Hello,

We make and sell battery toys, and for next season we want a walking toy robot that exercises. It stands upright, shuffles forward while its arms work a pair of dumbbells, and does push-ups when a child lays it on its fists. It plays tunes and lights up at the eyes, shoulders and chest. The child chooses between walking and push-ups. Buyers are parents of children from three years up, so it must suit EN 71 and EN 62115. We plan 100,000 a year. It is a cheap product, and cost decides most arguments.

It should stand no more than 300 mm high and 175 mm wide, and weigh at most 650 g with its cells. It runs at 4.5 V on AA cells (IEC LR6, up to 14.5 by 50.5 mm), behind a door that needs a tool. We'd like at least 25 mm/s on a smooth floor, and at least 40 push-ups a minute that lift the shoulders by 30 mm or more.

Children will hold the feet, block the arms and bend them into poses while it runs. None of that may strip or break the drive, and the robot should recover by itself. A foot must also stand 30 N at the ankle, sideways or fore and aft. The dumbbells should come off and go back on by hand.

We are a plastics moulding shop with hand assembly. We have no paint line, so large areas of colour must come from the material. Our people solder leads by hand, so each electrical unit should be testable before the body is closed.

Regards,
Product manager, toys

The designer's answer:

**What the brief asks of the drive**

With the toy at about 0.5 kg, I take 4 N on the two fists in a push-up. The cheap answer is few bought parts and many moulded ones. Abuse matters as much as work: every limb a child can hold needs a defined place to give way.

**Decisions: moving the body**

1. **The feet stay on the floor.** True stepping would have to carry the weight sideways over one foot at a time, and the feet stand 66 mm apart. Instead the legs swing in opposition and each foot rolls forward, then locks. Each foot has two tyred rollers whose axles float 1.2 mm. Drawn forward, a roller runs free; pushed back, it shifts onto a fixed tooth. The price is that the robot cannot walk backward.

2. **One motor drives everything.** A second motor would separate walking from push-ups, but it adds 17 g and another long reduction for legs that need only about 0.02 N m. One 130 motor lies across the chest, and a clutch disconnects the legs.

3. **The reduction is 200 to 1.** Near best efficiency the motor gives 0.7 mN m at 12,500 × (1 − 0.7/3.6) = 10,070 rpm. One crank turn is one push-up, so 40 a minute allows at most 250 to 1. Five spur meshes (8:28, 10:30, 10:32, 10:34, 16:28) give 200 to 1 and about 50 turns a minute. At 90% a mesh, 59% arrives: 0.7 × 200 × 0.59 = 83 N mm continuous, and 283 N mm with the motor stalled at 2.4 mN m behind cells and fuses.

4. **The elbow is a parallelogram.** With a rigid elbow the fist would reach 59.5 mm ahead of the shoulder at rest and √(43.5² + 59.5²) = 74 mm at most, so a push-up could gain only 14 mm. A link parallel to the 43.5 mm upper arm keeps the forearm pointing forward. The fist then advances 43.5 × sin 86° = 43 mm.

5. **Crank, rod and rocker swing the arms.** A throw of 6.8 mm, a rod of 21.8 mm and a rocker of 10 mm give 86°. The cranks work hardest about 25° into the stroke, where each shoulder carries 2 N × 43.5 mm × cos 25° = 79 N mm and each rod 7.9 N. At a lever of 6.4 mm both cranks then need 2 × 7.9 × 6.4 = 101 N mm before friction. That is briefly above the continuous rating, but little more than a third of stall.

**Decisions: where it gives way**

6. **Legs: a dog clutch that also selects the mode.** Sliding a gear out of mesh would baulk when teeth meet, and it would not protect held feet. Here all gears stay in mesh. A 2.8 N spring presses a ring with 16 low dogs into the free-running leg gear. It slips at about 0.06 N m, which is 60/2.5 × 22/112 = 4.7 N at a foot. A slider in the belt moves a fork that lifts the ring off, and works a switch that tells the sound chip which tune to play.

7. **Shoulders: a click ring.** The worst push-up load is 2 N × 43.5 mm = 0.087 N m. Three teeth with 35° flanks under a 13 N spring should slip at 0.14 to 0.2 N m. A circlip on the hub closes the spring force within the turning parts, so it never loads the torso.

8. **Elbows: the link's anchor yields.** The link hangs on a zinc post held by the nose of an acetal leaf. I expect it to turn at about 0.15 N m as the elbow is bent and 0.09 as it is straightened. Slipped joints come home against their stops on the next stroke. The post is hollow, so the shoulder lamp's leads twist on the axis instead of bending round it.

9. **Hips: steel rod and ribbed nylon.** At 30 N sideways on an ankle, the 6 mm hip rod sees 30 × 112 / 21.2 = 158 MPa. The glass-filled lever is weakest at its lower shell peg, 25 mm above the ankle: 30 × 25 / 8.85 = 85 MPa. Unfilled nylon would not carry that.

**Decisions: supply and wiring**

10. Three AA cells give 4.5 V. At a pitch of 14.7 mm they fill a bay 44.4 by 57 mm in the back. The door has two tabs and a captive screw. A resettable fuse sits on the plus contact, ahead of every wire, and the motor's own belongs on the board, of whose components the model shows only the sockets so far.

11. The board and a 28 mm speaker sit in the head. The body's leads rise through the neck. Six keyed plugs serve the supply, gear case, chest, each arm, and the head's own lamps and speaker. Each unit can therefore be tested first.

**Making 100,000 a year without paint**

- Shells: injection moulded ABS, mostly 1.6 mm thick, split in pairs so that each half draws straight off its core. White body, grey feet and black dumbbells are separate mouldings, which replaces painting.
- Gears: acetal and nylon in turn along the train, so unlike plastics mesh.
- Cranks, arm rods, elbow links, click rings, dog ring, leaves and rollers: moulded acetal, for low friction.
- Shoulder rockers, hubs and clutch driver: moulded nylon.
- Leg levers, leg links and fork: PA6 with 30% glass, moulded.
- Shoulder posts: die-cast zinc, a slender hollow part that carries a crank.
- Crank shafts: cut from 3 mm hexagon bar, which keys the cranks without machining.
- Visor and lenses: moulded acrylic. Tyres: moulded TPE.
- Contacts: stamped brass, nickel plated. Springs: coiled wire.
- Bought: motor, speaker, switches, lamps, connectors, fuses, pins, circlips and 47 tapping screws of one diameter.

**Assembly, from the gear case outward**

1. Load pins, gears, leg clutch, fork, motor and mode switch into the right case half; close with four screws.
2. Press on the cranks, arms in phase and legs opposed. Push in the hip rod and the link rod, and hang the arm rods.
3. Build each foot round its rollers, pins, lever and link; close the leg shells round the lever.
4. Build each shoulder clutch, screw it to the inner arm half, add post, forearm and lens, and close the arm.
5. Add legs and arms to the case. Fit power switch, contacts and fuse to the torso back, then screw the chassis in.
6. Add the slider, lead the wires up the neck and close the torso.
7. Fit speaker, board and visor, plug in, and close the helmet round the neck.
8. Fit cells and door, then snap the dumbbells through the fists.

For service, the outer shells' screws are driven from the back or from the limbs' inner sides. Two screws of each arm face the torso and one of each leg lies beside the pelvis, so the chassis must come out of the torso first to reach them.

**Check against the brief**

- Height 300 mm: met, 267 mm over the crest.
- Width 175 mm: met, about 155 mm over the dumbbells.
- Mass 650 g: 505 g by a first estimate, which the clutches and stout hips may bring to 560 g; to be weighed.
- 4.5 V, AA cells, door needing a tool: met; three 14.5 mm cells take 43.9 of the bay's 44.4 mm, and a length of 50.5 mm leaves 4.4 mm for the spring.
- Walking 25 mm/s: to be tested. Two leg strokes of 25 mm give 50 mm a turn; lost motion in the locks should leave about 35 mm, or 33 mm/s at 56 turns a minute.
- 40 push-ups a minute: about 50 calculated; to be tested.
- 30 mm lift: estimated at 34 mm; to be tested.
- Held feet, blocked and posed arms: clutches provided; slip torques to be tested. With both arms blocked, 0.2 N m a shoulder asks 2 × 20 × 6.4 = 256 N mm or more of the 283 at stall, so the click springs may have to be weaker.
- 30 N at the ankle: sideways the rod holds, at 158 MPa against a yield of about 235 for mild steel. The lever isn't shown to: its 85 MPa leaves out the notch and weld line at the peg hole, and moist PA6-GF30 breaks at about 110, so the hole's edge must be worked out or thickened. Fore and aft, 30 × 112 / 22 = 153 N meets a crank at dead centre; crank and lever head are still to be calculated for it. The foot, gear case and torso shells that pass the load on are to be tested.
- Dumbbells removable by hand: snap fit, estimated to release at 8 N; to be tested.
- EN 71 and EN 62115: to be tested.
- Units testable before the body is closed, no paint: met, with six plugs and self-coloured mouldings.
- Tunes and lights: speaker and five lamps are drawn, the sound chip not yet.
- Cheap product: not costed; moulds, bought parts and assembly time must be priced before release.

Weak spots I accept:

- The shoulder clutch depends on friction, and its lower limit is only 1.6 times the push-up load.
- The elbow anchor is weaker as the elbow is straightened.
- At 50 N sideways the bare lever would reach 141 MPa at its lower peg, where it relies on help from the leg shells.
- Play and flex take about half of the fork's 2.1 mm travel, so the dogs clear by only a few tenths.
- The arm rods run acetal on acetal at the cranks, so they depend on grease.

design.py (build123d, millimetres) builds the pieces and their assembly, and ends with product, the parts list, where each made piece names the folder of its shop programs. Its other words: bodies: what moves as one, the first standing still; joins: how the copies of a body hold; joints: a tree, each at 0 in the pose drawn; stops: copies that meet at the end of a range; loops: pins that close a linkage; couples: gears, screws, belts and cables; followers: pushed along until they touch; rolls: how it runs on the floor; springs: their two ends; cables: drawn only; order: each copy with the way it comes from, and how far; show: about six seconds of the product at work; along: threaded on before the wire is fixed; limbs: a latch, tab or flap that bends as part of its piece; yearly: how many are made in a year; spec: the ratings, loads, sizes and flows of such a product; drives: what moves each axis; tools: tool points with their payload. Part 1 of 4:

FILE: design.py
"""Walking toy robot that lifts dumbbells and does push-ups.

Limb pieces are drawn in side view (X to the rear, Y up, Z away from their seam), torso and head in front view.
Each shell is its skin less its room; those of limbs, torso, head and gear case are parted on Z = 0.
"""

import functools
import math

from build123d import *


# Mouldings and their screws
WALL = 1.6
DRAFT = math.tan(math.radians(0.8))  # bosses, ribs and bores
LEAN = math.tan(math.radians(2))  # faces that show
SCREW_D, SCREW_HEAD, SCREW_HEAD_H = 2.3, 4.4, 1.9
LONG_SCREW, SHORT_SCREW = 8, 6
PILOT_D, CLEAR_D, WELL_D = 1.8, 2.6, 5
BOSS_D, WELL_BOSS_D = 4.6, 7.4
SPIGOT = 1.2  # a screw's boss enters the other half so far
SUNK = 0.5  # depth of sunk panels
SEAT = 2.8  # from the seam to the face under a screw's head


def polar(radius, angle, about=(0, 0)):
    return about[0] + radius * math.cos(math.radians(angle)), about[1] + radius * math.sin(math.radians(angle))


def bearing(a, b):
    return math.degrees(math.atan2(b[1] - a[1], b[0] - a[0]))


def pair(*places):
    """Each place and its mirror image."""
    return [(way * x, y) for x, y in places for way in ((1, -1) if x else (1,))]


def rectangle(x0, x1, y0, y1, r=0):
    return [(x, y, r) for x, y in ((min(x0, x1), min(y0, y1)), (max(x0, x1), min(y0, y1)), (max(x0, x1), max(y0, y1)), (min(x0, x1), max(y0, y1)))]


def symmetric(half):
    return [*half, *((-p[0], *p[1:]) for p in half[::-1] if p[0])]


def panel(lo, hi, height, lo_bevel=(0, 0), hi_bevel=None):
    """A facet row's line: a drafted box whose two upper corners are cut back by (across, down)."""
    (a, b), (c, d) = lo_bevel, hi_bevel or lo_bevel
    lean = 1.3 * LEAN * (height + 1)
    return [(lo, 0), *([(lo + lean, height - b)] if b else []), (lo + lean + a, height), (hi - lean - c, height), *([(hi - lean, height - d)] if d else []), (hi, 0)]


def arch(*half):
    """A facet row's line that is symmetric about the middle, from its right half."""
    return symmetric(half)[::-1]


def meeting(a, ra, b, rb):
    """The point ra from a and rb from b that lies to the left of the line from a to b."""
    d = math.dist(a, b)
    return polar(ra, bearing(a, b) + math.degrees(math.acos((ra**2 + d**2 - rb**2) / (2 * ra * d))), a)


# Axes, as (y, z)
SHOULDER = (1, 205.5)
UPPER_ARM = 43.5
ELBOW = (SHOULDER[0], SHOULDER[1] - UPPER_ARM)
FOREARM_RISE = 3.5
LEG = 112
HIP, LINK_HIP = (7, 135), (-4, 135)
ANKLE, LINK_ANKLE = (HIP[0], HIP[1] - LEG), (LINK_HIP[0], LINK_HIP[1] - LEG)
# Seams: x of the limbs', y of the torso's and the head's
ARM_X, FOREARM_X, LEG_X, FOOT_X = 55, 60, 30, 33
TORSO_Y, HEAD_Y = SHOULDER[0], -1

# Leg shells. Heights are (outer half, inner half).
LEVER_X, LEVER_T = 25.8, 3  # middle and thickness of the leg's lever and link
LEVER_RIBS = [(0, 4.7), (-30, 4), (-50, 4), (-81, 1)]
LEG_SCREWS = [(-12, 102), (-16, 28), (16.5, 115), (31, 31)]  # the third is behind the pelvis
LEG_PILOT_DEPTH = (9.5, 14, 8, 14)
LEVER_PEGS, LEVER_PEG_D = [(HIP[0], 104), (HIP[0], 48)], 4.6
HIP_ROWS = [(115, -14, 15, (4.2, 12), 0.8), (124.5, -15, 15.5, (4.2, 12.5), 0.8), (129.7, -13.3, 15, (4.2, 12), 0.8)]
THIGH_PLATE = [(86, -21.5, -12, (11.7, 14.5)), (104, -23.3, -12, (12.1, 15.8)), (123, -17, -10.5, (11, 14))]  # z, ridge, corner, height
THIGH = (96.5, 121.5, -9, 22.5, (11.3, 13.5))
THIGH_RECESS = [(-7, 119, 1), (-7, 103, 1), (-1, 102.5, 1), (9, 108, 1), (7, 117, 1)]
THIGH_MARKS = [(-0.5, 108.5, 111.5), (-0.5, 113.5, 114.3)]  # y, z to z
KNEE = (50, 101, -12, 18.5, (8.3, 10))
KNEE_BLOCKS = [(7.5, 18, 80, 98, (9.1, 11)), (11.5, 22.5, 88.5, 94.5, (10, 12.5)), (11.5, 22.5, 78, 86.3, (10, 12.5))]
KNEECAP, KNEECAP_R, KNEECAP_H = (-5.5, 74.5), 12, 9.6
KNEECAP_RIBS = (153, 172, 191)
KNEE_DISC, KNEE_DISC_R = (12.5, 71), 15.7
SHIN_ROWS = [(42, -22, 4, (11.6, 11.3), 0.62), (57, -20.3, 4, (10.3, 10), 0.62), (65.5, -22.5, 4, (11.3, 10.8), 0.62)]
SHIN_NICK = [(-16.5, 57.2), (-9.5, 59), (-9.5, 60.6), (-16.5, 58.1)]
SKIRT_ROWS = [(9, -39.5, 3, (24.3, 19.8), 0.6), (27, -33.3, 3, (22.3, 18.8), 0.6), (38, -27.5, 2, (18.8, 16.5), 0.6), (50, -21.3, 1, (13.5, 13), 0.6)]
SKIRT_RIBS = [(-32.9, 29.4), (-32, 31.1), (-31.1, 32.8)]
SKIRT_BAND = [(-45, 39), (-9.5, 27), (-9.5, 15), (-45, 15)]
CALF_ROWS = [(1, -15, 39, (25, 21.5), 0.82), (18, -17, 44, (27, 22.5), 0.82), (33, -15.5, 41.5, (25, 21.5), 0.8), (47, -12, 34, (19.7, 18.2), 0.77), (63, -8, 23, (11.5, 12.3), 0.72)]
HEM = [(-45, 31.5), (-10.5, 21.8, 12), (0.5, 9.8, 6), (10, 5, 9), (22, 10, 10), (31, 20, 8), (50, 24), (50, -6), (-45, -6)]
CALF_VENT = [(8, 49.5), (20, 49.5), (18, 56), (10, 56)]
CALF_PIPES, CALF_PIPE_ENDS = (11.8, 16), (50.2, 55.3)
CALF_STUD, CALF_LATCH = (14, 53.7), [(10, 50.7, 0.8), (18, 50.7, 0.8)]  # in the inner vent
CALF_WINDOW = [(8, 45, 0.8), (8, 27, 0.8), (25, 31.5, 0.8)]
CALF_BAR = [(6, 31.3), (31, 35), (31, 37.5), (6, 33.8)]
CALF_BAND = [(-9, 14), (-2.5, 10), (-0.5, 42, 30), (4, 58), (-3, 58), (-6, 42, 30)]
CALF_EDGE = [(-13, 18), (-8, 14), (-6.5, 42, 30), (-1.5, 58), (-5.5, 58), (-10.5, 42, 30)]
CALF_BADGE = (16.5, 16.5)

# Feet
SOLE = 1
FOOT_SCREWS = [(-37, 7.5), (41, 7.5)]
ROLLERS = (-23, 27)  # y of each roller while it runs free
ROLLER_D, ROLLER_SHIFT, AXLE_D, AXLE_L = 13, 1.2, 2, 24
ANKLE_PIN_D, ANKLE_PIN_L, ANKLE_PIN_X = 3, 16, 21.5
FOOT_BODY = [(-3, panel(-30, 44, 16.5, (3, 3))), (13.8, panel(-30, 41.2, 15.6, (3, 3))), (15, panel(-30, 41, 15.5, (3, 3))), (19, panel(-27, 24, 13.5, (3, 3)))]
TOE = [(-3, panel(-48.5, -28, 11.6)), (2.3, panel(-49.2, -28, 11.6)), (14, panel(-43.7, -28, 10.6))]
TOE_SIDE = [(-3, panel(-47.5, -14, 20.5, (12, 8), (0, 0))), (11.5, panel(-45, -14, 19.3, (12, 7.5), (0, 0))), (12.7, panel(-43.3, -14, 18.2, (12, 7.3), (0, 0)))]
FOOT_BLOCK = [(-3, panel(-31, 6, 23.5, (3, 3.5), (0, 0))), (15.3, panel(-27, -10, 20.3, (3, 3.5), (0, 0))), (17.3, panel(-25, -12, 18, (2.5, 3), (0, 0)))]
FOOT_WINDOW = [(-22, 4.5, 0.5), (-6, 4.5, 0.5), (-13, 13, 0.5), (-21, 13, 0.5)]
HEEL = [(-3, panel(30, 49.5, 21, (4, 3))), (13.5, panel(33, 45.5, 19, (3, 3)))]
HEEL_SPUR = ([(33, 9), (48, 9), (46.5, 16.3, 1.6), (33, 16.3)], 6.5)
TOE_PLATE = [(-46, 3), (-49.5, 3), (-44.8, 13), (-41.3, 13)]
INSTEPS = [([(-42.5, -3), (-20, -3), (-20, 21.3), (-41.5, 21.3, 7.5)], 8), ([(-37.5, -4), (-18, -4), (-18, 19.8), (-36.5, 19.8, 6.5)], 14.3)]
ANKLE_FRONT = ([(-29.5, 14), (-21.5, 14), (-22.5, 25, 0.5), (-27.5, 25, 1)], 6.5)
ANKLE_TOWER = ([(-11.5, 12), (16, 12), (13.5, 27.5, 3), (-10, 27.5, 3)], 14.3)

# Upper arms. Heights are (outer half, inner half).
POD, POD_R, POD_H, POD_FLAT = (2, 204.5), 19.8, (17.6, 16.6), 12.5
APRON_ROWS = [(186, -17.7, 18.5, (14, 11.8), 0.66), (194, -19, 20.5, (15.5, 13.5), 0.62), (204, -17.3, 21, (15.5, 15), 0.58)]
APRON_NOTCH = [(-13.3, 184), (-5, 197.5), (8.5, 197.5), (13.3, 184)]
ARM_BLOCK = (175.7, 202, -14, 14, (12, 10.3))
ARM_BACK = (159, 181, -2, 13.5, (11.6, 7))
ELBOW_R, ELBOW_H = 13, (14.3, 7.6)
ELBOW_GAP = [(13.4, 104), (14.8, 120), (17, 139), (17, 190), (17, 240), (17, 290), (17, 337)]  # the rim is open here for the forearm's tongue
POD_LENS, POD_LENS_RISE = (-17.3, 208.7), 20
POD_RING_R, POD_LENS_R = 10.2, 6.9
POD_LAMP, POD_FLANGE = 7.5, (2.4, 3.7)  # depths of the lamp and of the lens's flange
HOSE_BLOCK = [(177, panel(-8, 10.5, 13.2, (2.5, 2.5))), (200, panel(-7, 10, 18, (2.5, 2.5)))]
HOSES, HOSE_R, HOSE_RIBS = (-1.7, 4.7), 2.1, 9
DAMPER_ROWS = [(197.5, -3, 7, 20.4, 0.86), (204, -3, 7, 20.5, 0.86), (210, -3, 7, 20.4, 0.86)]
DAMPER_ENDS = [(196, 199), (207.5, 211)]
POD_PANEL = [(-10, 200, 1), (-4, 198, 1), (-4, 213, 1), (-8.5, 211.5, 1)]
ARM_SCREWS = [(-2, 182.5), polar(13.3, 95, SHOULDER), polar(14.3, 232, SHOULDER)]  # the two in the pod face the torso
LINK_ARM, LINK_ANGLE, LINK_PEG_D, LINK_T = 7, -45, 3.6, 3.6  # the cranks of the elbow's parallelogram
HUB_CIRCLE, HUB_SCREWS, HUB_DOWELS, HUB_WALL = 6, (0, 180), (135, 225), 3
POSE_RANGE = (-2, 90)  # of shoulder and elbow, between their stops
ELBOW_LUG = (5.8, 10.4, 20, 9.2)  # radii, half angle and height of the forearm's lug, which two ribs in the upper arm stop

# Forearms, about the elbow
TONGUE_R, TONGUE_H, STUB_D, STUB_H = 10.8, 4.7, 5.6, 9
FOREARM_ROWS = [(-47, 9.3, 10.3), (-33, 9.3, 10.3), (-24, 12, 11.8), (-7, 11.7, 11.8)]  # along, half height, half width
FOREARM_FIN = [(-14, -4), (-14, -12.3), (-25, -15.8, 2), (-28, -15.8, 0.8), (-37, -4)]
FOREARM_SCREWS = [(-24.5, 0), (-49.5, 0)]
FOREARM_PLATE = [(-15, -5.8, 0.6), (-15, 5.8, 0.6), (-44, 4.8, 0.6), (-44, -4.8, 0.6)]
FOREARM_HATCH = rectangle(-39, -26, -2.8, 2.8, 0.5)
FOREARM_ZIGZAGS = [[(-28, 4.3), (-36, -1), (-43, -1), (-43, -2.6), (-35.3, -2.6), (-28, 2.3)], [(-29, 0.2), (-35, -3.8), (-43, -3.8), (-43, -5.2), (-34.4, -5.2), (-29, -1.6)]]
FOREARM_RIDGE = [(-28, 10, 2), (-39.3, 9.3, 1.8)]
CUFF = (-49, -44.5, 9.8, 11.6)
FIST_H, FIST_BORE, FIST_BORE_D = 9.7, -59.5, 7.4
FINGER_LINE = [(-72.5, 0), (-71.3, 9), (-66.5, 12), (-58, 11.8), (-57, 0)]
THUMB, PALM = rectangle(-63, -52.5, 0.6, 9.4, 1), rectangle(-60.5, -52.7, -9.2, 2, 1)
HAND_PLATE = [(-52, -9, 1), (-52, 9, 1), (-58, 9, 1), (-61.5, 5, 2), (-61.5, -5, 2), (-58, -9, 1)]
KNUCKLE_PLATE = [(-54, -9.25, 1), (-54, 9.25, 1), (-62, 9.25, 1), (-64.8, 5, 2), (-64.8, -5, 2), (-62, -9.25, 1)]

# Dumbbells: (diameter, thickness) of each disc from the fist outward, and the end of the bar
DISCS = [(35.4, 6), (29, 4.7), (24.2, 4.7), (19.4, 4.6)]
BAR_END, BAR_D, BELL_GAP = (7.8, 3.7), 7, 10
BUSH_H, BUSH_WALL, SNAP_BARB, SNAP_W = 9.4, 1.2, 0.35, 3.2  # the bar passes the fist and snaps between two fingers inside the lower end; 8 N pull it out

# Torso. Rows run from the side to the middle, as (x, height above the seam).
RIBS_FRONT = [
    (157, arch((30, 0), (29.3, 12), (18, 26), (0, 27))),
    (169, arch((31.5, 0), (30.5, 16), (19, 28.5), (0, 29.5))),
    (189, arch((37, 0), (36, 24.5), (23, 32.5), (0, 34))),
    (202.5, arch((37.3, 0), (36.2, 26), (24, 32.5), (0, 34))),
    (207, arch((37.3, 0), (36.2, 26.5), (23, 27.5), (0, 28))),
    (213, arch((36.8, 0), (36, 12), (21, 17), (0, 18))),
]
RIBS_BACK = [(z, arch((line[-1][0], 0), (line[-1][0] - 0.8, h - 9), (line[-1][0] - 10, h - 1), (0, h))) for (z, line), h in zip(RIBS_FRONT, (26, 27, 29, 29.5, 29, 23))]
WAIST = [(z, arch((29.6, 0), (29.1, 8), (17, 23), (0, 24.5))) for z in (141, 166)]
WAIST_BACK = [(z, arch((29.6, 0), (29, 15), (21, 23.5), (0, 24))) for z, _ in WAIST]
WAIST_STRIP = rectangle(11.5, 15, 148, 158)
BREASTPLATE = [
    (154.5, arch((15, 0), (13.5, 27), (8, 30), (0, 30.3))),
    (161, arch((17, 0), (15.5, 29), (8, 30.5), (0, 30.7))),
    (178, arch((22.3, 0), (20.6, 32.6), (12, 34.6), (0, 35))),
    (201.5, arch((26, 0), (24.3, 34.3), (14.5, 39.8), (0, 41.3))),
    (206, arch((24, 0), (22, 30), (11, 40.7), (0, 42.6))),
    (211.3, arch((19, 0), (17.5, 22), (9, 27), (0, 28.5))),
]
CHEST_LENS, CHEST_LENS_DIP, CHEST_LENS_R, CHEST_RING_R = (0, 183.7, 36.6), 15.5, 11.5, 15.2
CHEST_RAYS = 16
CHEST_DISH, CHEST_LAMP_SEAT, LENS_TAB_R = 2.4, 32.4, 9.9  # the floor under the lens
TEARDROP = symmetric([(6.3, 158), (11.5, 169), (15.3, 181), (14, 186)])
CHEST_SLOT = [(12, 190), (20.2, 195.9), (18.4, 198.4), (10.2, 192.5)]
BELLY_HATCH = symmetric([(4.2, 159.2), (5.3, 166)])
RIB_PANEL = [(19.5, 163.3, 1.5), (25, 163.3, 1.5), (27, 177.5, 0.5), (21.7, 174, 0.5)]
PECTORAL = [(20, 179), (25, 186), (35, 191), (35, 205), (20, 205)]
BELT_FRONT = [(132.3, arch((36.3, 0), (35.9, 8), (22.5, 27), (0, 28))), (140, arch((36.3, 0), (35.9, 7.5), (23, 27), (0, 28.5))), (149.5, arch((33.5, 0), (33, 8), (22.5, 26.3), (0, 29)))]
BELT_BACK = [(z, arch((line[-1][0], 0), (line[-1][0] - 0.6, 15), (22, 24.5), (0, 25.5))) for z, line in BELT_FRONT]
CROTCH_FRONT = [(100.3, arch((11, 0), (10.6, 9), (5, 11.5), (0, 11.7))), (106, arch((13, 0), (12.4, 13), (6.5, 16), (0, 16.2))), (120, arch((13.3, 0), (12.5, 20.5), (8.5, 24), (0, 24.2))), (138.5, arch((13.5, 0), (12.6, 25), (10, 28), (0, 28.3)))]
CROTCH_BACK = [(z, arch((line[-1][0], 0), (line[-1][0] - 0.7, h - 2.5), (8, h - 0.1), (0, h))) for (z, line), h in zip(CROTCH_FRONT, (11, 16, 25.2, 25.3))]
SHIELD = [(z, panel(-w - 1, w + 1, h, (1.2, 1.2))) for z, w, h in ((102.5, 6, 14.5), (107, 7, 18.3), (120, 8.3, 25.8), (130, 9.7, 28.6), (141, 11.3, 30.8), (149.2, 12.3, 31.2))]
SHIELD_VENTS, SHIELD_RIBS = (110.2, 115, 119.8), (132, 135.7)
SHIELD_WELL = symmetric([(0, 126.8), (6.2, 131.3), (8.3, 139.5)])
HIP_PAD = [(z, panel(-w, w, h, (1, 1))) for z, w, h in ((125.5, 15.2, 24.5), (133, 18.8, 28.5), (138.5, 19, 29.3))]
BELT_PAD = [(13, 137), (19, 137), (21.5, 148), (13.5, 148)]
HIP_FLAP = ([(34.6, 125.5), (36.1, 125.5), (36.1, 134), (34.6, 134)], (6, 11))
BUCKLE = [(141.3, panel(-7.5, 7.5, 31.4, (1.2, 1.2))), (145, panel(-10, 10, 31.9, (2.2, 2.2))), (158, panel(-10, 10, 33, (2.2, 2.2)))]
BUCKLE_FACE = rectangle(-5.4, 5.4, 143.3, 157.2, 1)
COLLAR = [(203, 21, 37.2, (15, 22)), (218.3, 21.7, 36.7, (13.5, 21)), (226, 24, 35.5, (10, 17)), (227.8, 25.5, 34, (4.5, 10))]
COLLAR_STRUT = [(203, panel(13, 22.5, 28, (1.5, 1.5))), (210.5, panel(14.5, 22.5, 26, (2.2, 2.2))), (215, panel(16.8, 24, 20.3, (2.2, 2.2))), (218, panel(19, 26, 11, (1.8, 1.8)))]
COLLAR_RIB = [(z, panel(10, 16.6, h, (1.3, 1.3))) for z, h in ((207, 31), (211.6, 27.3), (213.5, 19.5))]
NECK_PLINTH = [(208, -12, 12, 27.5, 0.6), (213.3, -10.5, 10.5, 22.5, 0.6)]
YOKE = [(204, 13.5, (12, 17)), (213, 13.5, (12, 17)), (217, 17.5, (9, 14))]  # z, inner x, (front, back)
SHOULDER_RING_R, SHOULDER_FACE = 17.5, 37.9
NECK, NECK_FLANGE = (8, 6.5, 217.2), (10, 8.5, 215.7)  # half width, half depth, z
SLIDER_Z, SLIDER_TRAVEL, KNOB = 148.7, 4, (6.8, 7.8)
SLIDER_W, SLIDER_T, SLIDER_Y = 12, 1.6, -25.9  # the plate behind the knob
TORSO_SCREWS = pair((29.5, 221.3), (0, 108))
DEEP_SCREWS, DEEP_SEAM = pair((18.5, 144.5), (0, 120)), 9  # these bosses reach past the seam
TORSO_DOWELS = pair((28.6, 173))
PACK = [(z, panel(-29, 29, 35, (1.3, 1.3))) for z in (138.5, 212.8)]
PACK_BLOCKS = [rectangle(-10.5, 10.5, 211, 213.4), *(rectangle(way * 14.5, way * 27, 211, 213.4) for way in (1, -1)), *(rectangle(way * 25, way * 29.4, 190, 209) for way in (1, -1))]
BAY, BAY_FLOOR, CELL_PITCH = (22.2, 149, 206), 17.8, 14.7  # half width, z to z: three IEC LR6 cells
DOOR, DOOR_SEAT, DOOR_SCREW, DOOR_TABS = (24, 141, 207.8), 33.4, (0, 144.7), (-CELL_PITCH / 2, CELL_PITCH / 2)
DOOR_CUP, DOOR_SINK, RETAINER = 7, 2, (4.2, 0.5)  # the door's screw lies sunk in a cup, and a washer keeps it captive
POWER_Z, POWER_SEAT = 134, 23.6
EAR_SCREWS, EAR_Y = pair((19.5, 168.5)), (6, 8)  # hold the gear case to the back
WIRE_WAYS = [(8.6, 1, 152, 172), (0, 1.6, 174, 196)]  # x, half width, z to z of the channels on the bay's floor, which the gear case closes

# Head
SKULL_Z, SKULL_R, SKULL_W = 241.3, 24.7, 22.7
JAW = [(213.7, 11.5, (15, 11)), (216, 15.3, (21, 14)), (220.5, 18.3, (25, 17)), (226, 19.8, (27, 20)), (232, 20.3, (27.3, 22)), (243, 20.3, (26, 22))]  # z, half width, (front, back)
CHEEK = [(219.5, 18.7, (13, 11)), (228, 21.5, (15.8, 14)), (235.7, 22.7, (10.5, 13)), (239.5, 22.8, (12.3, 13)), (246, 22.4, (11.5, 11))]
JAW_PANEL = [(13.8, 225.3), (18, 225.3), (17, 219.6), (12.4, 219.6)]
TEMPLE = [(17, 241), (23.5, 241), (20, 252), (14, 252.5)]
BROW_BAND = [(239, -22.5, 22.5, 29.3, 0.62), (243.3, -22.5, 22.5, 29.4, 0.62)]
BROW = [(240, -22.2, 22.2, 28.8, 0.6), (247, -21.3, 21.3, 28.3, 0.6), (253, -19, 19, 26.6, 0.6)]
BROW_EDGE = symmetric([(17.4, 241), (17.2, 247.5, 1), (10, 251.2, 20), (0, 252.3, 20)])
VISOR = symmetric([(0, 232), (8, 228.7), (17, 230.8), (18.7, 235.6), (18, 238.6)])
VISOR_ROWS, VISOR_BASE = [(z, -20.4, 20.4, 26.6, 0.62) for z in (224, 243)], 8.5
VISOR_SCREWS = pair((7, 242.8))
EYES, EYE_SEAT = pair((9.5, 234)), 16.5
SMILE = symmetric([(0, 219.7), (1.6, 220), (4.3, 222), (3.6, 222.9), (1.2, 221.2), (0, 221)])
CREST, CREST_BAND = (5, (259.5, 248)), (12.5, 251)  # half width, lowest z
EAR_Z, EAR_R = 241, 10.5
HEAD_SCREWS = pair((13.5, 253.5), (12.5, 223))
BOARD_SCREWS, BOARD_SEAT = pair((17, 238)), 5
SPEAKER_SEAT = 15

# Bought motor, wound for three cells: at 4.5 V it runs free at 12500 rpm on 0.13 A, and stalls at 3.6 mN m on 1.35 A
DC_MOTOR_D = 20.1  # can diameter
DC_MOTOR_FLATS = [15.1]  # thickness over the can's flats; none if it is round
DC_MOTOR_BODY = 25  # length of the can and its end cap
DC_MOTOR_CAP = 5  # length of the end cap
DC_MOTOR_TABS = 3  # length of the terminals behind it
DC_MOTOR_SHAFT = 2  # shaft diameter, round
DC_MOTOR_SHAFT_L = 9  # shaft's end from the front
DC_MOTOR_BOSS = 6.1  # boss round the shaft, diameter
DC_MOTOR_BOSS_H = 1.6  # boss height
DC_MOTOR_SCREWS = []  # threads in the front from the middle, along x; none if it is clamped
DC_MOTOR_THREAD = 0  # their thread
DC_MOTOR_VENTS = []  # cooling windows in the can, height; none if closed

# Bought slide switches
SLIDE_SWITCH_L = 12.7  # body length along the travel
SLIDE_SWITCH_W = 6.9  # body width
SLIDE_SWITCH_H = 8  # body height, along the lever
SLIDE_SWITCH_TURN = 0  # 0: lever up from the board, 90: lever level with the board
SLIDE_SWITCH_MID = 4.0  # height of the body's middle above the board
SLIDE_SWITCH_LEVER = 4  # how far the lever stands out
SLIDE_SWITCH_LEVER_X = 4  # lever size along the travel
SLIDE_SWITCH_LEVER_Y = 3  # lever size across
SLIDE_SWITCH_TRAVEL = 4  # travel from one position to the next
SLIDE_SWITCH_WAYS = 2  # positions
SLIDE_SWITCH_PINS = [[-4.7, 0], [0, 0], [4.7, 0]]  # pins' places on the board, x and y
SLIDE_SWITCH_PEGS = []  # x of the frame's solder legs, if it has them
SLIDE_SWITCH_PIN = 1.2  # pin width

# Bought loudspeaker
SPEAKER_D = 28  # outside diameter
SPEAKER_H = 5  # depth over all
SPEAKER_RIM = 2  # width of the gasket on the rim
SPEAKER_RIM_H = 0.6  # gasket thickness
SPEAKER_TRAY = 2.6  # basket depth, rim to floor
SPEAKER_FLOOR = 22  # diameter of the basket's floor
SPEAKER_CUP = 13.5  # magnet cup diameter
SPEAKER_VENT = 2.2  # vents in the floor

# Bought circlip
CIRCLIP_T = 1  # ring thickness
CIRCLIP_LUG = 3.3  # height of the lugs, across the ring
CIRCLIP_B = 1.8  # ring's width opposite the gap
CIRCLIP_HOLE = 1.5  # plier holes
CIRCLIP_WIDE = 3.0  # width of a lug, along the ring
CIRCLIP_GROOVE = 9.6  # groove diameter
CIRCLIP_GAP = 2.4  # gap between the lugs, fitted

# Gear train: 8:28, 10:30, 10:32 and 10:34, then 16:28 to the arms' gear and to the legs'; 200 to 1
MODULE, FACE, GEAR_STEP, SHIFT = 0.5, 2.4, 3, 0.3
MOTOR_TEETH, PINION_TEETH, WHEEL_TEETH = 8, 10, (28, 30, 32, 34)
OUTPUT_MODULE, LAST_TEETH, OUTPUT_TEETH = 0.7, 16, 28
WIDE_FACE, OUTPUT_FACE = 5, 4.4  # the stalled motor bends the teeth of the last two stages by under 35 MPa
STAGE_X = [-11.6 + GEAR_STEP * k for k in range(3)]
FOURTH_X, OUTPUT_X = 11.6, 6.2  # left faces of the fourth gear and of the output gears
PIN_D, PIN_BORE, PIN_L, STUB_PIN_L = 2, 2.15, 24, 12
PIN_SHIFT = 3  # the third and fourth gears' pins lie so far to the left, where they pass the wall into bosses on its outside
HIP_ROD_D, LINK_ROD_D, ROD_L = 6, 3, 65
HEX, LEG_SHAFT_L, ARM_SHAFT_L = 3, 46, 29
MOTOR, MOTOR_X = (-18, 196), -2.6
ARM_CRANK, LEG_CRANK = (3, 182), (3, 156.7)
ARM_JOURNAL, LEG_JOURNAL = (6.4, 7.5, 13.6), (8, 13, 22)  # diameter, x to x; the crank's web follows
LEG_THROW, ECCENTRIC_D, CRANK_PIN_D = 2.5, 7, 3.6
GEAR_4 = meeting(LEG_CRANK, OUTPUT_MODULE * (LAST_TEETH + OUTPUT_TEETH) / 2, ARM_CRANK, OUTPUT_MODULE * (LAST_TEETH + OUTPUT_TEETH) / 2)
GEAR_1 = polar(MODULE * (MOTOR_TEETH + WHEEL_TEETH[0]) / 2, 0, MOTOR)
GEAR_2 = polar(MODULE * (PINION_TEETH + WHEEL_TEETH[1]) / 2, 261, GEAR_1)
GEAR_3 = meeting(GEAR_4, MODULE * (PINION_TEETH + WHEEL_TEETH[3]) / 2, GEAR_2, MODULE * (PINION_TEETH + WHEEL_TEETH[2]) / 2)
GEAR_PINS = [(GEAR_2, 0), (GEAR_3, PIN_SHIFT), (GEAR_4, PIN_SHIFT)]  # place, and x of the pin's middle

# The legs' clutch. The leg gear runs free; a spring presses the dog ring into it, so that the dogs drop in at any angle and
# slip at 0.06 N m (5 N on a foot). With the slider up, the fork holds the ring off and only the arms work
DOGS, DOG_H, DOG_RING, DOG_CLAWS = 16, 0.65, (4.9, 7.2), (5.4, 7.6)
DOG_LAND, DOG_RUN, DOG_CLAW_L = 0.75, 0.5, 4.2  # a dog's tip and flank along the ring; the claws leave the ring its lift
DRIVER_X, DOG_X, DOG_T, DOG_FLANGE, DRIVER_D = -10, -1.8, 1.8, 9.3, 5.8  # the spring's seat, the ring's face, its thickness and radius, the sleeve
CLUTCH_SPRING = dict(wire=0.6, outer=10, active_coils=2.5, free_length=11.5, fitted_length=DOG_X - DOG_T - DRIVER_X)  # 2.8 N
FORK, FORK_D, FORK_HUB, FORK_T, FORK_REACH = (-17.3, 164), 3.6, 2.6, 2.8, 11
FORK_PLAY, FORK_TRAVEL, FORK_DWELL = 0.1, 2.1, 0.8  # the slider's slot ends straight, so that the spring cannot push it back
FORK_X = DOG_X + FORK_PLAY + FORK_T / 2

# Each arm crank swings its rocker through a rod; as drawn, crank and rod are in line and the arms hang
ROCKER_R, ROCKER_TURN, ARM_SWING = 10, 25, 86
ROCKER_PIN = polar(ROCKER_R, ROCKER_TURN, SHOULDER)
ARM_THROW = (math.dist(ARM_CRANK, ROCKER_PIN) - math.dist(ARM_CRANK, polar(ROCKER_R, ROCKER_TURN - ARM_SWING, SHOULDER))) / 2
ARM_ROD, ARM_ROD_X, ARM_ROD_T = math.dist(ARM_CRANK, ROCKER_PIN) - ARM_THROW, 17.4, 2.4
ARM_TURN = bearing(ARM_CRANK, ROCKER_PIN)
ARM_PIN = polar(ARM_THROW, ARM_TURN, ARM_CRANK)
LEG_TURN = bearing(HIP, LEG_CRANK)  # mid stroke: the legs stand side by side


def in_mesh(a, a_teeth, a_turn, b, b_teeth):
    """How the gear at b is turned when the gear at a is turned by a_turn."""
    line = bearing(a, b)
    return line + 180 + 180 / b_teeth + (line - a_turn) * a_teeth / b_teeth


GEAR_4_TURN = in_mesh(ARM_CRANK, OUTPUT_TEETH, ARM_TURN, GEAR_4, LAST_TEETH)
LEG_GEAR_TURN = in_mesh(GEAR_4, LAST_TEETH, GEAR_4_TURN, LEG_CRANK, OUTPUT_TEETH)

# Gear case
CASE_WALL, CASE_H = 1.4, 13.4
CASE = [(-7, 136.5, 2), (12.5, 136.5, 2), (15, 147, 4), (15, 202, 5), (11, 210.8, 3), (-11, 210.8, 3), (-14, 207.7, 2), (-27.2, 207.7, 6), (-27.2, 185, 5), (-25.6, 170, 6), (-21.5, 159.6, 3), (-15.3, 159.2, 1), (-15.3, 152, 3)]
CASE_FOOT, CASE_NOSE = (rectangle(-8.3, 12.2, 130, 145, 2.5), 10), (rectangle(SLIDER_Y + 0.2, -8, 142.6, 169, 1.6), 5.8)
CASE_SCREWS = [(1.5, 142.4), (11, 169.4), (-8.2, 206.5), (-24.6, 181)]
DRIVER_BACK, DRIVER_GRIP = 0.15 + CASE_WALL - CASE_H, 7.5  # the clutch driver's face toward the wall, and the length of its press fit
MODE_SWITCH = (SLIDER_Y + 0.2 + CASE_WALL, SLIDER_Z + SLIDER_TRAVEL / 2)  # the middle of its face
SLIDER_LUG, SLIDER_PLAY = (FORK[1] - 2.5, FORK[1] + 2.5), 0.15  # z to z: a lug on each half takes the fork's thrust from the slider
MOTOR_SADDLE = (4.4, 118)  # radius and half angle of the horseshoe that grips the motor's front boss
LEAD_WAY = (-15.3, 1.2)  # y and half width of the channels for the motor's and the mode switch's leads

# Shoulder drive, x from the middle of the robot outward
POST_D, POST_BORE, POST_X, POST_CRANK_X, SOCKET_X = 7.4, 3.7, 7, 44, 16
POST_WEB = (5, 3.4, 5)  # radius at the post and at the pin, thickness
GROMMET = (4.8, 3.2, 6.8, 4)  # hole, bore, flange and length of the grommet in the post's mouth, where the lamp's leads twist
ROCKER_X, ROCKER_T, RING_X, RING_T, HUB_X, HUB_D, HUB_THRUST_X = 20.7, 2.2, 30, 1.8, 32, 17, 35.4
SLEEVE_D, SLEEVE_X = 10, 18.8  # a circlip, DIN 471 10 x 1, closes the spring's force within the hub
HUB_LUG = (12.7, 15)  # radius and half angle of the two lugs that the torso stops
# Three teeth with flanks of 35 degrees sit in notches of the hub, and claws at r 9 carry the torque. At a friction of 0.15 to
# 0.25 they slip at 0.14 to 0.2 N m; a push-up asks 0.09. Out of the notches the arm stays posed by friction (0.04 N m),
# and the next stroke against a stop brings it home.
CLICKS, CLICK_H, CLICK_FLANK, CLICK_RING, CLICK_CLAWS = 3, 1.2, 35, (7.3, 9.7), (8.1, 9.7)
HUB_TURN = ROCKER_TURN + 360 / CLICKS
DETENT_SPRING = dict(wire=1.1, outer=15.4, active_coils=2, free_length=13, fitted_length=RING_X - ROCKER_X - ROCKER_T)  # 13 N
# The post anchors the elbow link. A leaf's nose in a groove holds it up to 0.15 N m the way a push-up loads it, and 0.09 the other way;
# then the elbow gives way to its stop, and comes home in the same way.
LEAF_TURN, LEAF_L, LEAF_WEB, LEAF_SLOT = 9, 16, 1.9, 1.3  # two webs guide the nose, which the post lifts by 0.6
LEAF_FACE, LEAF_LINE, LEAF_PEG_D, LEAF_PEGS = POST_D / 2 + 0.1, 5.55, 2.6, (18.4, 29)
GROOVE_R, GROOVE_FLANK = 2.8, 56

# Legs' linkage and rollers
HUB_HALF = 8
ROLLER_W, RATCHET_R, RATCHET_W, RATCHET_TEETH, TYRE_SEAT, TYRE_W = 16, 5.6, 3, 10, 8.6, 10

# Electrics
CELL_D, CELL_L = 14.3, 50.3
CONTACT_T, CONTACT_H, CONTACT_TAG = 0.4, 13, (2.2, 4.6)
BAY_WALL, CONTACT_SLOT, CONTACT_RIB = 1.5, 1.05, 1.4  # the dimple lies 0.75 behind the ribs; the pip of an IEC LR6 is 1 high at least
DIMPLE, WEDGE = (1.8, 1.3), (0.8, 0.66)  # top and height of the embosses that meet a cell and that steady a plate in its slots
CELL_SPRING = dict(wire=0.5, outer=4.9, active_coils=4, free_length=8, fitted_length=BAY[2] - BAY[1] - 2 * CONTACT_T - DIMPLE[1] - CELL_L)
CELL_H = BAY_FLOOR + CELL_D / 2
FUSE = (5, 11, 1, 20)  # strap type: width, length and thickness of its body, length over the straps
LAMP_D, LAMP_SEAT_D, LAMP_LEADS, LAMP_PITCH = 3, 3.1, 2.5, 2.5
MOTOR_TERMINAL, MOTOR_BACK = 0.33 * DC_MOTOR_D, MOTOR_X + DC_MOTOR_BODY + DC_MOTOR_TABS
BOARD_Z, BOARD_T = BOARD_SCREWS[0][1], 1.2
BOARD = symmetric([(8, -17, 1), (8, -10.5, 1), (19.5, -10.5, 3), (19.5, 11, 4), (9, 11, 1), (9, 22, 3)])
SOCKETS = {"Power": ([(-4.2, -12.6)], 2, 2), "Drive": ([(3.6, -12.6)], 4, 1.5), "Lamp": ([(x, -4) for x in (-5.6, 0, 5.6)], 2, 1.5), "Head": ([(0, 18)], 6, 1.5)}  # places on the board, ways, pitch
CONNECTORS = {2: (3.9, 4.5, 6, 8), 1.5: (3, 3.5, 4.5, 5.6)}  # JST PH and ZH, by pitch: length beyond the pins, width, height, height mated


def outline(corners, inset=0.0):
    """A closed polygon through corners (x, y) or (x, y, radius), moved inward by inset."""
    if sum(a[0] * b[1] - b[0] * a[1] for a, b in zip(corners, [*corners[1:], corners[0]])) < 0:
        corners = corners[::-1]
    spots, turns = [Vector(c[0], c[1]) for c in corners], []
    for k, c in enumerate(corners):
        a, b = (spots[k] - spots[k - 1]).normalized(), (spots[(k + 1) % len(spots)] - spots[k]).normalized()
        bend, mitre = math.atan2(a.cross(b).Z, a.dot(b)), Vector(-a.Y - b.Y, a.X + b.X) / (1 + a.dot(b))
        tip = spots[k] + mitre * inset
        if len(c) > 2 and c[2]:
            r = max(c[2] - math.copysign(1, bend) * inset, 0.15)
            back = r * math.tan(abs(bend) / 2)
            turns.append((tip - a * back, tip + (b - a).normalized() * r * (1 / math.cos(bend / 2) - 1), tip + b * back))
        else:
            turns.append((tip,))
    edges = []
    for here, there in zip(turns, [*turns[1:], turns[0]]):
        edges += [Edge.make_three_point_arc(*here)] if len(here) > 1 else []
        edges.append(Edge.make_line(here[-1], there[0]))
    return Wire(edges)


def wrap(circles, inset=0.0):
    """The outline of a band laid anticlockwise round circles (x, y, radius); one whose radius is negative stays outside it."""
    circles = [(x, y, r - inset) for x, y, r in circles]
    ways = [bearing(a, b) - math.degrees(math.acos((a[2] - b[2]) / math.dist(a[:2], b[:2]))) for a, b in zip(circles, [*circles[1:], circles[0]])]
    edges = []
    for k, (c, d) in enumerate(zip(circles, [*circles[1:], circles[0]])):
        sweep = (ways[k] - ways[k - 1]) % 360 - 360 * (c[2] < 0)
        edges.append(Edge.make_three_point_arc(*(polar(c[2], ways[k - 1] + sweep * t, c) for t in (0, 0.5, 1))))
        edges.append(Edge.make_line(polar(c[2], ways[k], c), polar(d[2], ways[k], d)))
    return Wire(edges)


def sector(size, inset=0.0):
    """The outline of a ring's sector (inner radius, outer radius, from, to)."""
    r0, r1, a, b = size
    inner, outer = ([polar(r, t) for t in (a + math.degrees(math.asin(inset / r)), (a + b) / 2, b - math.degrees(math.asin(inset / r)))] for r in (r0 + inset, r1 - inset))
    return Wire([Edge.make_three_point_arc(*outer), Edge.make_line(outer[2], inner[2]), Edge.make_three_point_arc(*inner[::-1]), Edge.make_line(inner[0], outer[0])])


def slab(corners, z0, z1, inset=0.0, draft=DRAFT, edge=0.0, form=outline):
    """An outline extruded from z0 to z1. It narrows on the way by draft; edge rounds its far rim."""
    solid = Solid.make_loft([Pos(0, 0, z) * form(corners, inset + draft * abs(z - z0)) for z in (z0, z1)], ruled=True)
    return solid.fillet(edge, solid.faces().sort_by(Axis.Z)[-(z1 > z0)].edges()) if edge else solid


def peg(at, d, z0, z1, draft=DRAFT):
    """A round boss or hole that is d across at z0 and narrows toward z1; a negative draft widens it."""
    base, h = Plane((at[0], at[1], z0), z_dir=(0, 0, z1 - z0)), abs(z1 - z0)
    return Solid.make_cone(d / 2, d / 2 - draft * h, h, base) if draft else Solid.make_cylinder(d / 2, h, base)


def turned(profile, at=(0, 0)):
    """A profile (r, z) or (r, z, corner radius) revolved about Z."""
    return Pos(at[0], at[1]) * Solid.revolve(Plane.XZ * Face(outline(profile)), 360, Axis.Z)


def laid(solid, at, way):
    """A round solid with its axis laid from at toward way, and its own seam underneath."""
    way = Vector(*way).normalized()
    return Plane(Vector(*at), x_dir=way * way.Z - Vector(0, 0, 1), z_dir=way) * solid


def above(solid, z=0.0):
    return (solid & Solid.make_box(600, 600, 200, Plane((-300, -300, z)))).solid()


def hollowed(rows, wall, columns):
    """Rows (level, sizes ...) moved a wall inward; columns says which way each size goes."""
    def cut(level):
        a, b = next((a, b) for a, b in zip(rows, rows[1:]) if level <= b[0])
        return [u + (v - u) * (level - a[0]) / (b[0] - a[0]) for u, v in zip(a, b)]

    first, last = rows[0][0] + wall, rows[-1][0] - wall
    rows = [cut(first), *(r for r in rows[1:-1] if first + 0.5 < r[0] < last - 0.5), cut(last)] if wall > 0 else rows
    out = []
    for k, row in enumerate(rows):
        a, b = rows[max(k - 1, 0)], rows[min(k + 1, len(rows) - 1)]
        out.append([v + columns.get(i, 0) * wall * math.hypot(1, (b[i] - a[i]) / (b[0] - a[0])) for i, v in enumerate(row)])
    return out


def lofted(sections, levels, wall, along, slopes, ruled, lean=LEAN):
    """Joins sections, each a chain of Bezier curves (across, height), and trims the body at the seam. Both ends lean in."""
    wires = []
    for curves, level in zip(sections, levels):
        t, middle = (level - levels[0]) / (levels[-1] - levels[0]), (curves[0][0][0] + curves[-1][-1][0]) / 2
        rake = (lean if t < 0.3 else -lean if t > 0.7 else 0, slopes[0] + (slopes[1] - slopes[0]) * t)
        spot = lambda u, h: (*(u, level + rake[0] * h + rake[1] * (u - middle))[:: 1 if along == "Y" else -1], h)
        chain = [[spot(*p) for p in curve] for curve in [*curves, (curves[-1][-1], curves[0][0])]]
        wires.append(Wire([Edge.make_line(*c) if len(c) == 2 else Edge.make_bezier(*c) for c in chain]))
    return above(Solid.make_loft(wires, ruled), -0.4 if wall > 0 else 0)


def swell(rows, wall=0.0, crest=0.5, along="Y", slopes=(0, 0)):
    """A smooth half body through rows (level, from, to, height, fullness); fullness 0.55 is an ellipse, 1 nearly square."""
    rows, sections = hollowed(rows, wall, {1: 1, 2: -1, 3: -1}), []
    for _, lo, hi, h, k in rows:
        top, lean, rise = lo + (hi - lo) * crest, 1.5 * LEAN * k * (h + 1), k * (h + 1) - 1
        sections.append([((lo, -1), (lo + lean, rise), (top + k * (lo + lean - top), h), (top, h)), ((top, h), (top + k * (hi - lean - top), h), (hi - lean, rise), (hi, -1))])
    return lofted(sections, [r[0] for r in rows], wall, along, slopes, False)


def facet(rows, wall=0.0, blend=1.2, along="Y", slopes=(0, 0), ruled=True, lean=LEAN):
    """A half body of flat or gently curved panels through rows (level, [(across, height), ...]), with its creases blended."""
    boxes = [(level, line[0][0], line[-1][0], max(h for _, h in line)) for level, line in rows]
    lines = [[c for p in line for c in p] for _, line in rows]
    inner, shapes, sections = hollowed(boxes, wall, {1: 1, 2: -1, 3: -1}), hollowed([(b[0], *line) for b, line in zip(boxes, lines)], wall, {}), []
    for (_, lo, hi, high), (_, *shape) in zip(inner, shapes):
        across, up = shape[::2], shape[1::2]
        line = [Vector(lo + (u - across[0]) * (hi - lo) / (across[-1] - across[0]), h * high / max(up) if h else -1) for u, h in zip(across, up)]
        curves, start = [], line[0]
        for a, b, c in zip(line, line[1:], line[2:]):
            p, q = (b + (n - b) * min(blend / (n - b).length, 0.45) for n in (a, c))
            curves, start = [*curves, (start, p), (p, b, q)], q
        sections.append([[(v.X, v.Y) for v in curve] for curve in [*curves, (start, line[-1])]])
    return lofted(sections, [r[0] for r in inner], wall, along, slopes, ruled, lean)


def recess(corners, floor, z0=2.0):
    """What is cut from a skin for a sunk panel: all within the outline that lies outside the body floor."""
    return slab(corners, z0, 50, draft=-DRAFT) - floor


def backing(corners, floor, z0=2.0):
    """What stands in a room behind a sunk panel, so that the wall keeps its thickness."""
    return slab(corners, z0, 50, -1.2, -DRAFT) - floor


def relief(corners, crown, z0=2.0):
    """A raised panel that follows the body crown."""
    return slab(corners, z0, 50) & crown


def bosses(places, d, z0=-2.0):
    """What stands in a room for screws: columns that widen toward the wall."""
    return [peg(p, d + 2 * DRAFT * min(z0 + 2, 0), z0, 50, -DRAFT) for p in places]


def web(at, way, width, z0=-2.0):
    """Joins a boss to the wall that lies in the direction way, so that no slit stays between them."""
    return slab([(*at, width / 2), (*polar(5.5, way, at), width / 2)], z0, 50, draft=-DRAFT, form=wrap)


def wells(places, seam=0.0):
    """Wells for the screws' heads, with the clearance holes under them."""
    return [turned([(0, seam + SPIGOT - 0.3), (CLEAR_D / 2, seam + SPIGOT - 0.3), (CLEAR_D / 2, seam + SEAT), (WELL_D / 2, seam + SEAT), (WELL_D / 2 + DRAFT * (55 - seam), 55), (0, 55)], p) for p in places]


def sockets(places, seam=0.0):
    """Chamfered recesses that take the other half's spigots."""
    r = BOSS_D / 2 + 0.1
    return [turned([(0, seam - 0.3), (r + 0.3, seam - 0.3), (r + 0.3, seam), (r, seam + 0.3), (r, seam + SPIGOT), (0, seam + SPIGOT)], p) for p in places]


def spigots(places):
    r = BOSS_D / 2
    return [turned([(0, -SPIGOT), (r - 0.3, -SPIGOT), (r, 0.3 - SPIGOT), (r, 0.2), (0, 0.2)], p) for p in places]


def pilot(at, z0, z1):
    """A hole for a tapping screw, with its lead-in at z0."""
    way, r = math.copysign(1, z1 - z0), PILOT_D / 2
    return turned([(0, z0 - way * 0.3), (r + 0.3, z0 - way * 0.3), (r + 0.3, z0), (r, z0 + way * 0.3), (r - 0.009 * abs(z1 - z0), z1), (0, z1)], at)


def shell(skin, room, flipped=False):
    with BuildPart() as half:
        add(skin)
        add(room, mode=Mode.SUBTRACT)
        if flipped:
            mirror(about=Plane.XY, mode=Mode.REPLACE)
    return half.part


def sided(rows, outer):
    return [(*r[:3], r[3][not outer], *r[4:]) for r in rows]


def thigh_plate(outer, wall):
    rows = [(z, [(ridge, 0), ((ridge + corner) / 2 - 1.2, 0.58 * h), (corner, h - 0.5), (-3, h), (-2, 0)]) for z, ridge, corner, h in sided(THIGH_PLATE, outer)]
    return facet(rows, wall, blend=2, ruled=False)


def thigh(outer, wall):
    z0, z1, y0, y1, h = THIGH
    h = h[not outer]
    return facet([(z0, panel(y0, y1, h, (0, 0), (4, 3))), (z1 - 3, panel(y0, y1, h, (0, 0), (4, 3))), (z1, panel(y0, y1 - 2.5, h - 1.2, (0, 0), (4, 3)))], wall)


def knee_disc(outer, wall):
    r = KNEE_DISC_R - wall
    crown = [(r - 0.4, 12 - wall / 2, 5), (7, 17.3 - wall, 9), (0, 17.3 - wall)] if outer else [(r - 0.4, 12 - wall / 2, 2), (10.5 - wall / 2, 15.5 - wall, 1.5), (8, 15.5 - wall), (7, 14.2 - wall), (0, 14.9 - wall)]
    return turned([(0, -0.4 * bool(wall)), (r, -0.4 * bool(wall)), *crown], KNEE_DISC)


def leg_bodies(outer, wall=0.0):
    z0, z1, y0, y1, h = KNEE
    base = -0.4 * bool(wall)
    return [
        facet([(z, panel(y0, y1, h[not outer], (1.5, 1.5))) for z in (z0, z1)], wall),
        *(slab(rectangle(*block, 0.8), base, hs[not outer] - wall, wall, LEAN, 0 if wall else 0.5) for *block, hs in KNEE_BLOCKS),
        thigh(outer, wall),
        thigh_plate(outer, wall),
        swell(sided(HIP_ROWS, outer), wall),
        turned([(0, base), (KNEECAP_R - wall, base), (KNEECAP_R - wall - 0.4, KNEECAP_H - wall, 3 - wall), (0, KNEECAP_H - wall)], KNEECAP),
        knee_disc(outer, wall),
        swell(sided(SHIN_ROWS, outer), wall, crest=0.55, slopes=(0, -0.32)),
        swell(sided(CALF_ROWS, outer), wall, crest=0.42),
        swell(sided(SKIRT_ROWS, outer), wall, crest=0.68, slopes=(0, 0.2)),
    ]

@functools.cache
def leg_skin(outer):
    calf = functools.partial(swell, sided(CALF_ROWS, outer), crest=0.42)
    with BuildPart() as skin:
        add(leg_bodies(outer))
        add(relief(SKIRT_BAND, swell(sided(SKIRT_ROWS, outer), -0.8, crest=0.68, slopes=(0, 0.2)), 0))
        add([slab([(*polar(KNEECAP_R - 2, a, KNEECAP), 1.7), (*polar(KNEECAP_R - 0.8, a, KNEECAP), 1.6)], 0, 5.6, edge=0.6, form=wrap) for a in KNEECAP_RIBS])
        add([slab([(y + 1.6, z + 0.4, 0.6), (y + 0.2, z, 0.55)], 0, 4.5, form=wrap) for y, z in SKIRT_RIBS])
        add(recess(SHIN_NICK, swell(sided(SHIN_ROWS, outer), SUNK, crest=0.55, slopes=(0, -0.32))), mode=Mode.SUBTRACT)
        sunk, proud = calf(SUNK), calf(-1)
        add(relief(CALF_BAND if outer else CALF_EDGE, proud, 5))
        add(recess(CALF_VENT, sunk, 10), mode=Mode.SUBTRACT)
        if outer:
            add(recess(THIGH_RECESS, thigh(outer, SUNK - 0.1), 8) - thigh_plate(outer, -0.8), mode=Mode.SUBTRACT)
            add([slab([(y, z, 0.6) for z in ends], 10, THIGH[4][0] + 0.2, form=wrap) for y, *ends in THIGH_MARKS])
            add([slab([(y, z, 1) for z in CALF_PIPE_ENDS], 10, 50, form=wrap) & proud for y in CALF_PIPES])
            add(recess(CALF_WINDOW, sunk, 12), mode=Mode.SUBTRACT)
            add(relief(CALF_BAR, proud, 15))
            add(slab(rectangle(KNEE_DISC[0] - 5, KNEE_DISC[0] + 5, 67, 68.2), 16.7, 19, draft=-LEAN), mode=Mode.SUBTRACT)
            add(spigots(LEG_SCREWS))
            add([peg(p, LEVER_PEG_D + 2.6, 0.2, LEVER_X + LEVER_T / 2 - LEG_X) for p in LEVER_PEGS])
        else:
            add(recess(rectangle(CALF_BADGE[0] - 5, CALF_BADGE[0] + 5, CALF_BADGE[1] - 3, CALF_BADGE[1] + 3, 0.5), sunk, 15), mode=Mode.SUBTRACT)
            add([body & calf(-0.2) for body in (peg(CALF_STUD, 3.2, 10, 30), slab(CALF_LATCH, 10, 30, form=wrap))])
            add(peg(CALF_BADGE, 4.4, 21.2, 22.6, 0.2))
            add(slab([(*polar(6, a, KNEE_DISC), 0.6) for a in (160, 340)], 14, 16, draft=-LEAN, form=wrap), mode=Mode.SUBTRACT)
            add(peg(LEG_SCREWS[1], 8.4, 12, 19.2, LEAN))
            add(wells(LEG_SCREWS), mode=Mode.SUBTRACT)
        add(slab(HEM, -1, 40, draft=-LEAN / 2), mode=Mode.SUBTRACT)
    return skin.part


@functools.cache
def leg_room(outer):
    near, far = LEG_X - LEVER_X - LEVER_T / 2, LEG_X - LEVER_X + LEVER_T / 2
    with BuildPart() as room:
        add(leg_bodies(outer, WALL))
        depth = LEVER_RIBS[0][1] + 0.3 + (LEVER_X - LEG_X) * (1 if outer else -1)
        add(slab(rectangle(HIP[0] - 4.9, HIP[0] + 4.9, 116, 133), -0.4, depth))  # the way in for the lever
        if outer:
            add(bosses(LEG_SCREWS, BOSS_D + 0.2), mode=Mode.SUBTRACT)
            add([pilot(p, -SPIGOT, depth) for p, depth in zip(LEG_SCREWS, LEG_PILOT_DEPTH)])
            add(bosses(LEVER_PEGS, LEVER_PEG_D + 2.8), mode=Mode.SUBTRACT)
            add([peg(p, LEVER_PEG_D + 0.3, -near - 0.3, top) for p, top in zip(LEVER_PEGS, (9.3, 16))])
        else:
            add(slab(rectangle(LINK_HIP[0] - 3.6, HIP[0], 120, 133), -0.4, far + 0.5))  # the way in for the link
            add([*bosses(LEG_SCREWS, WELL_BOSS_D), web(LEG_SCREWS[2], 0, 5)], mode=Mode.SUBTRACT)
            add(sockets(LEG_SCREWS))
            r = LEVER_PEG_D / 2
            add([turned([(0, 0.4), (r - 0.4, 0.4), (r - 0.05, 0.8), (r, far), (r + 0.9, far), (r + 1.2, 22), (0, 22)], p) for p in LEVER_PEGS], mode=Mode.SUBTRACT)
            add([peg(p, 2.4, 0, top, 0.01) for p, top in zip(LEVER_PEGS, (9.6, 14))])
    return room.part


def make_left_leg_outer():
    return shell(leg_skin(True), leg_room(True))


def make_left_leg_inner():
    return shell(leg_skin(False), leg_room(False), flipped=True)


def make_right_leg_outer():
    return shell(leg_skin(True), leg_room(True), flipped=True)


def make_right_leg_inner():
    return shell(leg_skin(False), leg_room(False))


def foot_bodies(wall=0.0):
    base = -0.4 * bool(wall)
    rounded = [slab(corners, base, h - wall, wall, LEAN, 0 if wall else 0.8) for corners, h in (*INSTEPS, ANKLE_FRONT, ANKLE_TOWER, HEEL_SPUR)]
    return [*(facet(rows, wall, blend=0.6) for rows in (FOOT_BODY, TOE, TOE_SIDE, FOOT_BLOCK, HEEL)), *rounded]


def under_sole(z):
    return slab(rectangle(-60, 60, -10, z), -1, 30, draft=-DRAFT)


def axle_slots(r):
    return [[(y - ROLLER_SHIFT, ROLLER_D / 2, r), (y, ROLLER_D / 2, r)] for y in ROLLERS]


@functools.cache
def foot_skin(outer):
    with BuildPart() as skin:
        add([*foot_bodies(), slab(TOE_PLATE, 0, 9, draft=LEAN)])
        add(under_sole(SOLE), mode=Mode.SUBTRACT)
        if outer:
            add(recess(FOOT_WINDOW, facet(FOOT_BLOCK, SUNK, blend=0.6), 18), mode=Mode.SUBTRACT)
            add(spigots(FOOT_SCREWS))
            add([peg(p, 5.8, 0.2, LEVER_X + LEVER_T / 2 + 0.2 - FOOT_X) for p in (ANKLE, LINK_ANKLE)])
        else:
            add(wells(FOOT_SCREWS), mode=Mode.SUBTRACT)
    return skin.part


@functools.cache
def foot_room(outer):
    axis = ROLLER_D / 2
    with BuildPart() as room:
        add(foot_bodies(WALL))
        add(under_sole(SOLE + WALL), mode=Mode.SUBTRACT)
        add([slab(rectangle(y - ROLLER_SHIFT - 6.6, y + 6.6, -1, 6), -0.4, ROLLER_W / 2 + 0.9) for y in ROLLERS])  # the rollers' windows
        add([slab(rectangle(y - ROLLER_SHIFT - 2.4, y + 2.4, 1.8, axis + 2.4, 1.5), ROLLER_W / 2 + 0.3, 30, draft=-DRAFT) for y in ROLLERS], mode=Mode.SUBTRACT)
        add([slab(slot, ROLLER_W / 2 - 0.5, AXLE_L / 2 + 0.3, form=wrap) for slot in axle_slots(AXLE_D / 2 + 0.15)])
        add(slab(axle_slots(0.8)[0], AXLE_L / 2, 20, draft=0.01, form=wrap))  # cores out the front bearing block
        if outer:
            for y in ROLLERS:  # the fixed tooth that a roller locks on when its foot is pushed back
                tip = y - RATCHET_R - 0.35
                add(slab([(tip, axis - 0.4), (tip, axis + 0.4), (tip - 2.6, axis + 1), (tip - 2.6, 1.9), (tip - 1.2, 1.9), (tip - 1.2, axis - 0.5)], ROLLER_W / 2 - RATCHET_W + 0.3, 25, draft=-0.01), mode=Mode.SUBTRACT)
            add(bosses(FOOT_SCREWS, BOSS_D + 0.2), mode=Mode.SUBTRACT)
            add([pilot(p, -SPIGOT, 12) for p in FOOT_SCREWS])
            add(bosses((ANKLE, LINK_ANKLE), 6), mode=Mode.SUBTRACT)
            add([peg(p, ANKLE_PIN_D + 0.25, LEVER_X + LEVER_T / 2 - FOOT_X - 0.2, ANKLE_PIN_X + ANKLE_PIN_L + 0.2 - FOOT_X, 0.01) for p in (ANKLE, LINK_ANKLE)])
            add([slab(rectangle(y - 0.6, y + 0.6, z - 1.1, z + 1.1), 4, 12.5, draft=0.01) for y, z in (ANKLE, LINK_ANKLE)])
        else:
            far = FOOT_X - LEVER_X + LEVER_T / 2 + 0.2
            add(slab(rectangle(LINK_ANKLE[0] - 4.4, ANKLE[0] + 5.2, 20, 31), -0.4, far + 0.3))  # the way in for lever and link
            add([*bosses(FOOT_SCREWS, WELL_BOSS_D), web(FOOT_SCREWS[1], 0, 5), *(web(p, 270, 5) for p in FOOT_SCREWS)], mode=Mode.SUBTRACT)
            add(sockets(FOOT_SCREWS))
            add(bosses((ANKLE, LINK_ANKLE), 5.8, far), mode=Mode.SUBTRACT)
            add([peg(p, ANKLE_PIN_D + 0.1, far - 0.5, FOOT_X - ANKLE_PIN_X, 0.01) for p in (ANKLE, LINK_ANKLE)])
    return room.part


def make_left_foot_outer():
    return shell(foot_skin(True), foot_room(True))


def make_left_foot_inner():
    return shell(foot_skin(False), foot_room(False), flipped=True)


def make_right_foot_outer():
    return shell(foot_skin(True), foot_room(True), flipped=True)


def make_right_foot_inner():
    return shell(foot_skin(False), foot_room(False))


def pod(outer, wall=0.0):
    r, h = POD_R - wall, POD_H[not outer] - wall
    flat = 0 if outer else POD_FLAT - wall / 2
    with BuildPart() as dome:
        with BuildSketch(Plane.XZ):
            with BuildLine():
                Bezier((r, -1), (r - 0.4, 0.57 * h), (flat + 0.57 * (r - flat), h), (flat, h))
                Polyline(*([] if outer else [(flat, h)]), (0, h), (0, -1), (r, -1))
            make_face()
        revolve(axis=Axis.Z)
    return Pos(*POD) * above(dome.part, -0.4 if wall > 0 else 0)


def on_pod_lens(profile):
    return laid(turned(profile), POD_LENS, polar(1, 180 - POD_LENS_RISE))


def arm_bodies(outer, wall=0.0):
    base, h = -0.4 * bool(wall), ELBOW_H[not outer] - wall
    r = ELBOW_R - wall
    crown = [(r - 0.4, h, 2.4 - wall), (7.8 - wall / 2, h), (6.3 - wall / 2, h + 3.2, 2.4 - wall), (0, h + 4)] if outer else [(r - 0.3, h, 0.8), (9.8 - wall / 2, h), (8.8 - wall / 2, h + 1.6, 0.8), (0, h + 2)]
    blocks = [facet([(z, panel(y0, y1, hs[not outer], (3.5, 3.5), (2, 2))) for z in (z0, z1)], wall) for z0, z1, y0, y1, hs in (ARM_BLOCK, ARM_BACK)]
    fittings = [facet(HOSE_BLOCK, wall), swell(DAMPER_ROWS, wall)] * outer
    armour = [pod(outer, wall), swell(sided(APRON_ROWS, outer), wall)]
    armour = [body - slab(APRON_NOTCH, 8 - wall, 30, -wall, -LEAN) for body in armour] if outer else armour
    return [*armour, *blocks, turned([(0, base), (r, base), *crown], ELBOW), *fittings]


def hose(y):
    (z0, low), (z1, high) = [(z, max(h for _, h in line)) for z, line in HOSE_BLOCK]
    ribs = [(HOSE_R - 0.4 * (k % 2), 3.4 + 0.72 * k) for k in range(2 * HOSE_RIBS + 1)]
    return laid(turned([(0, 0), (HOSE_R, 0.3, 1.5), *ribs, (0, 17.2)]), (y, z0 + 2.6, low + 0.2), (0, z1 - z0, high - low))
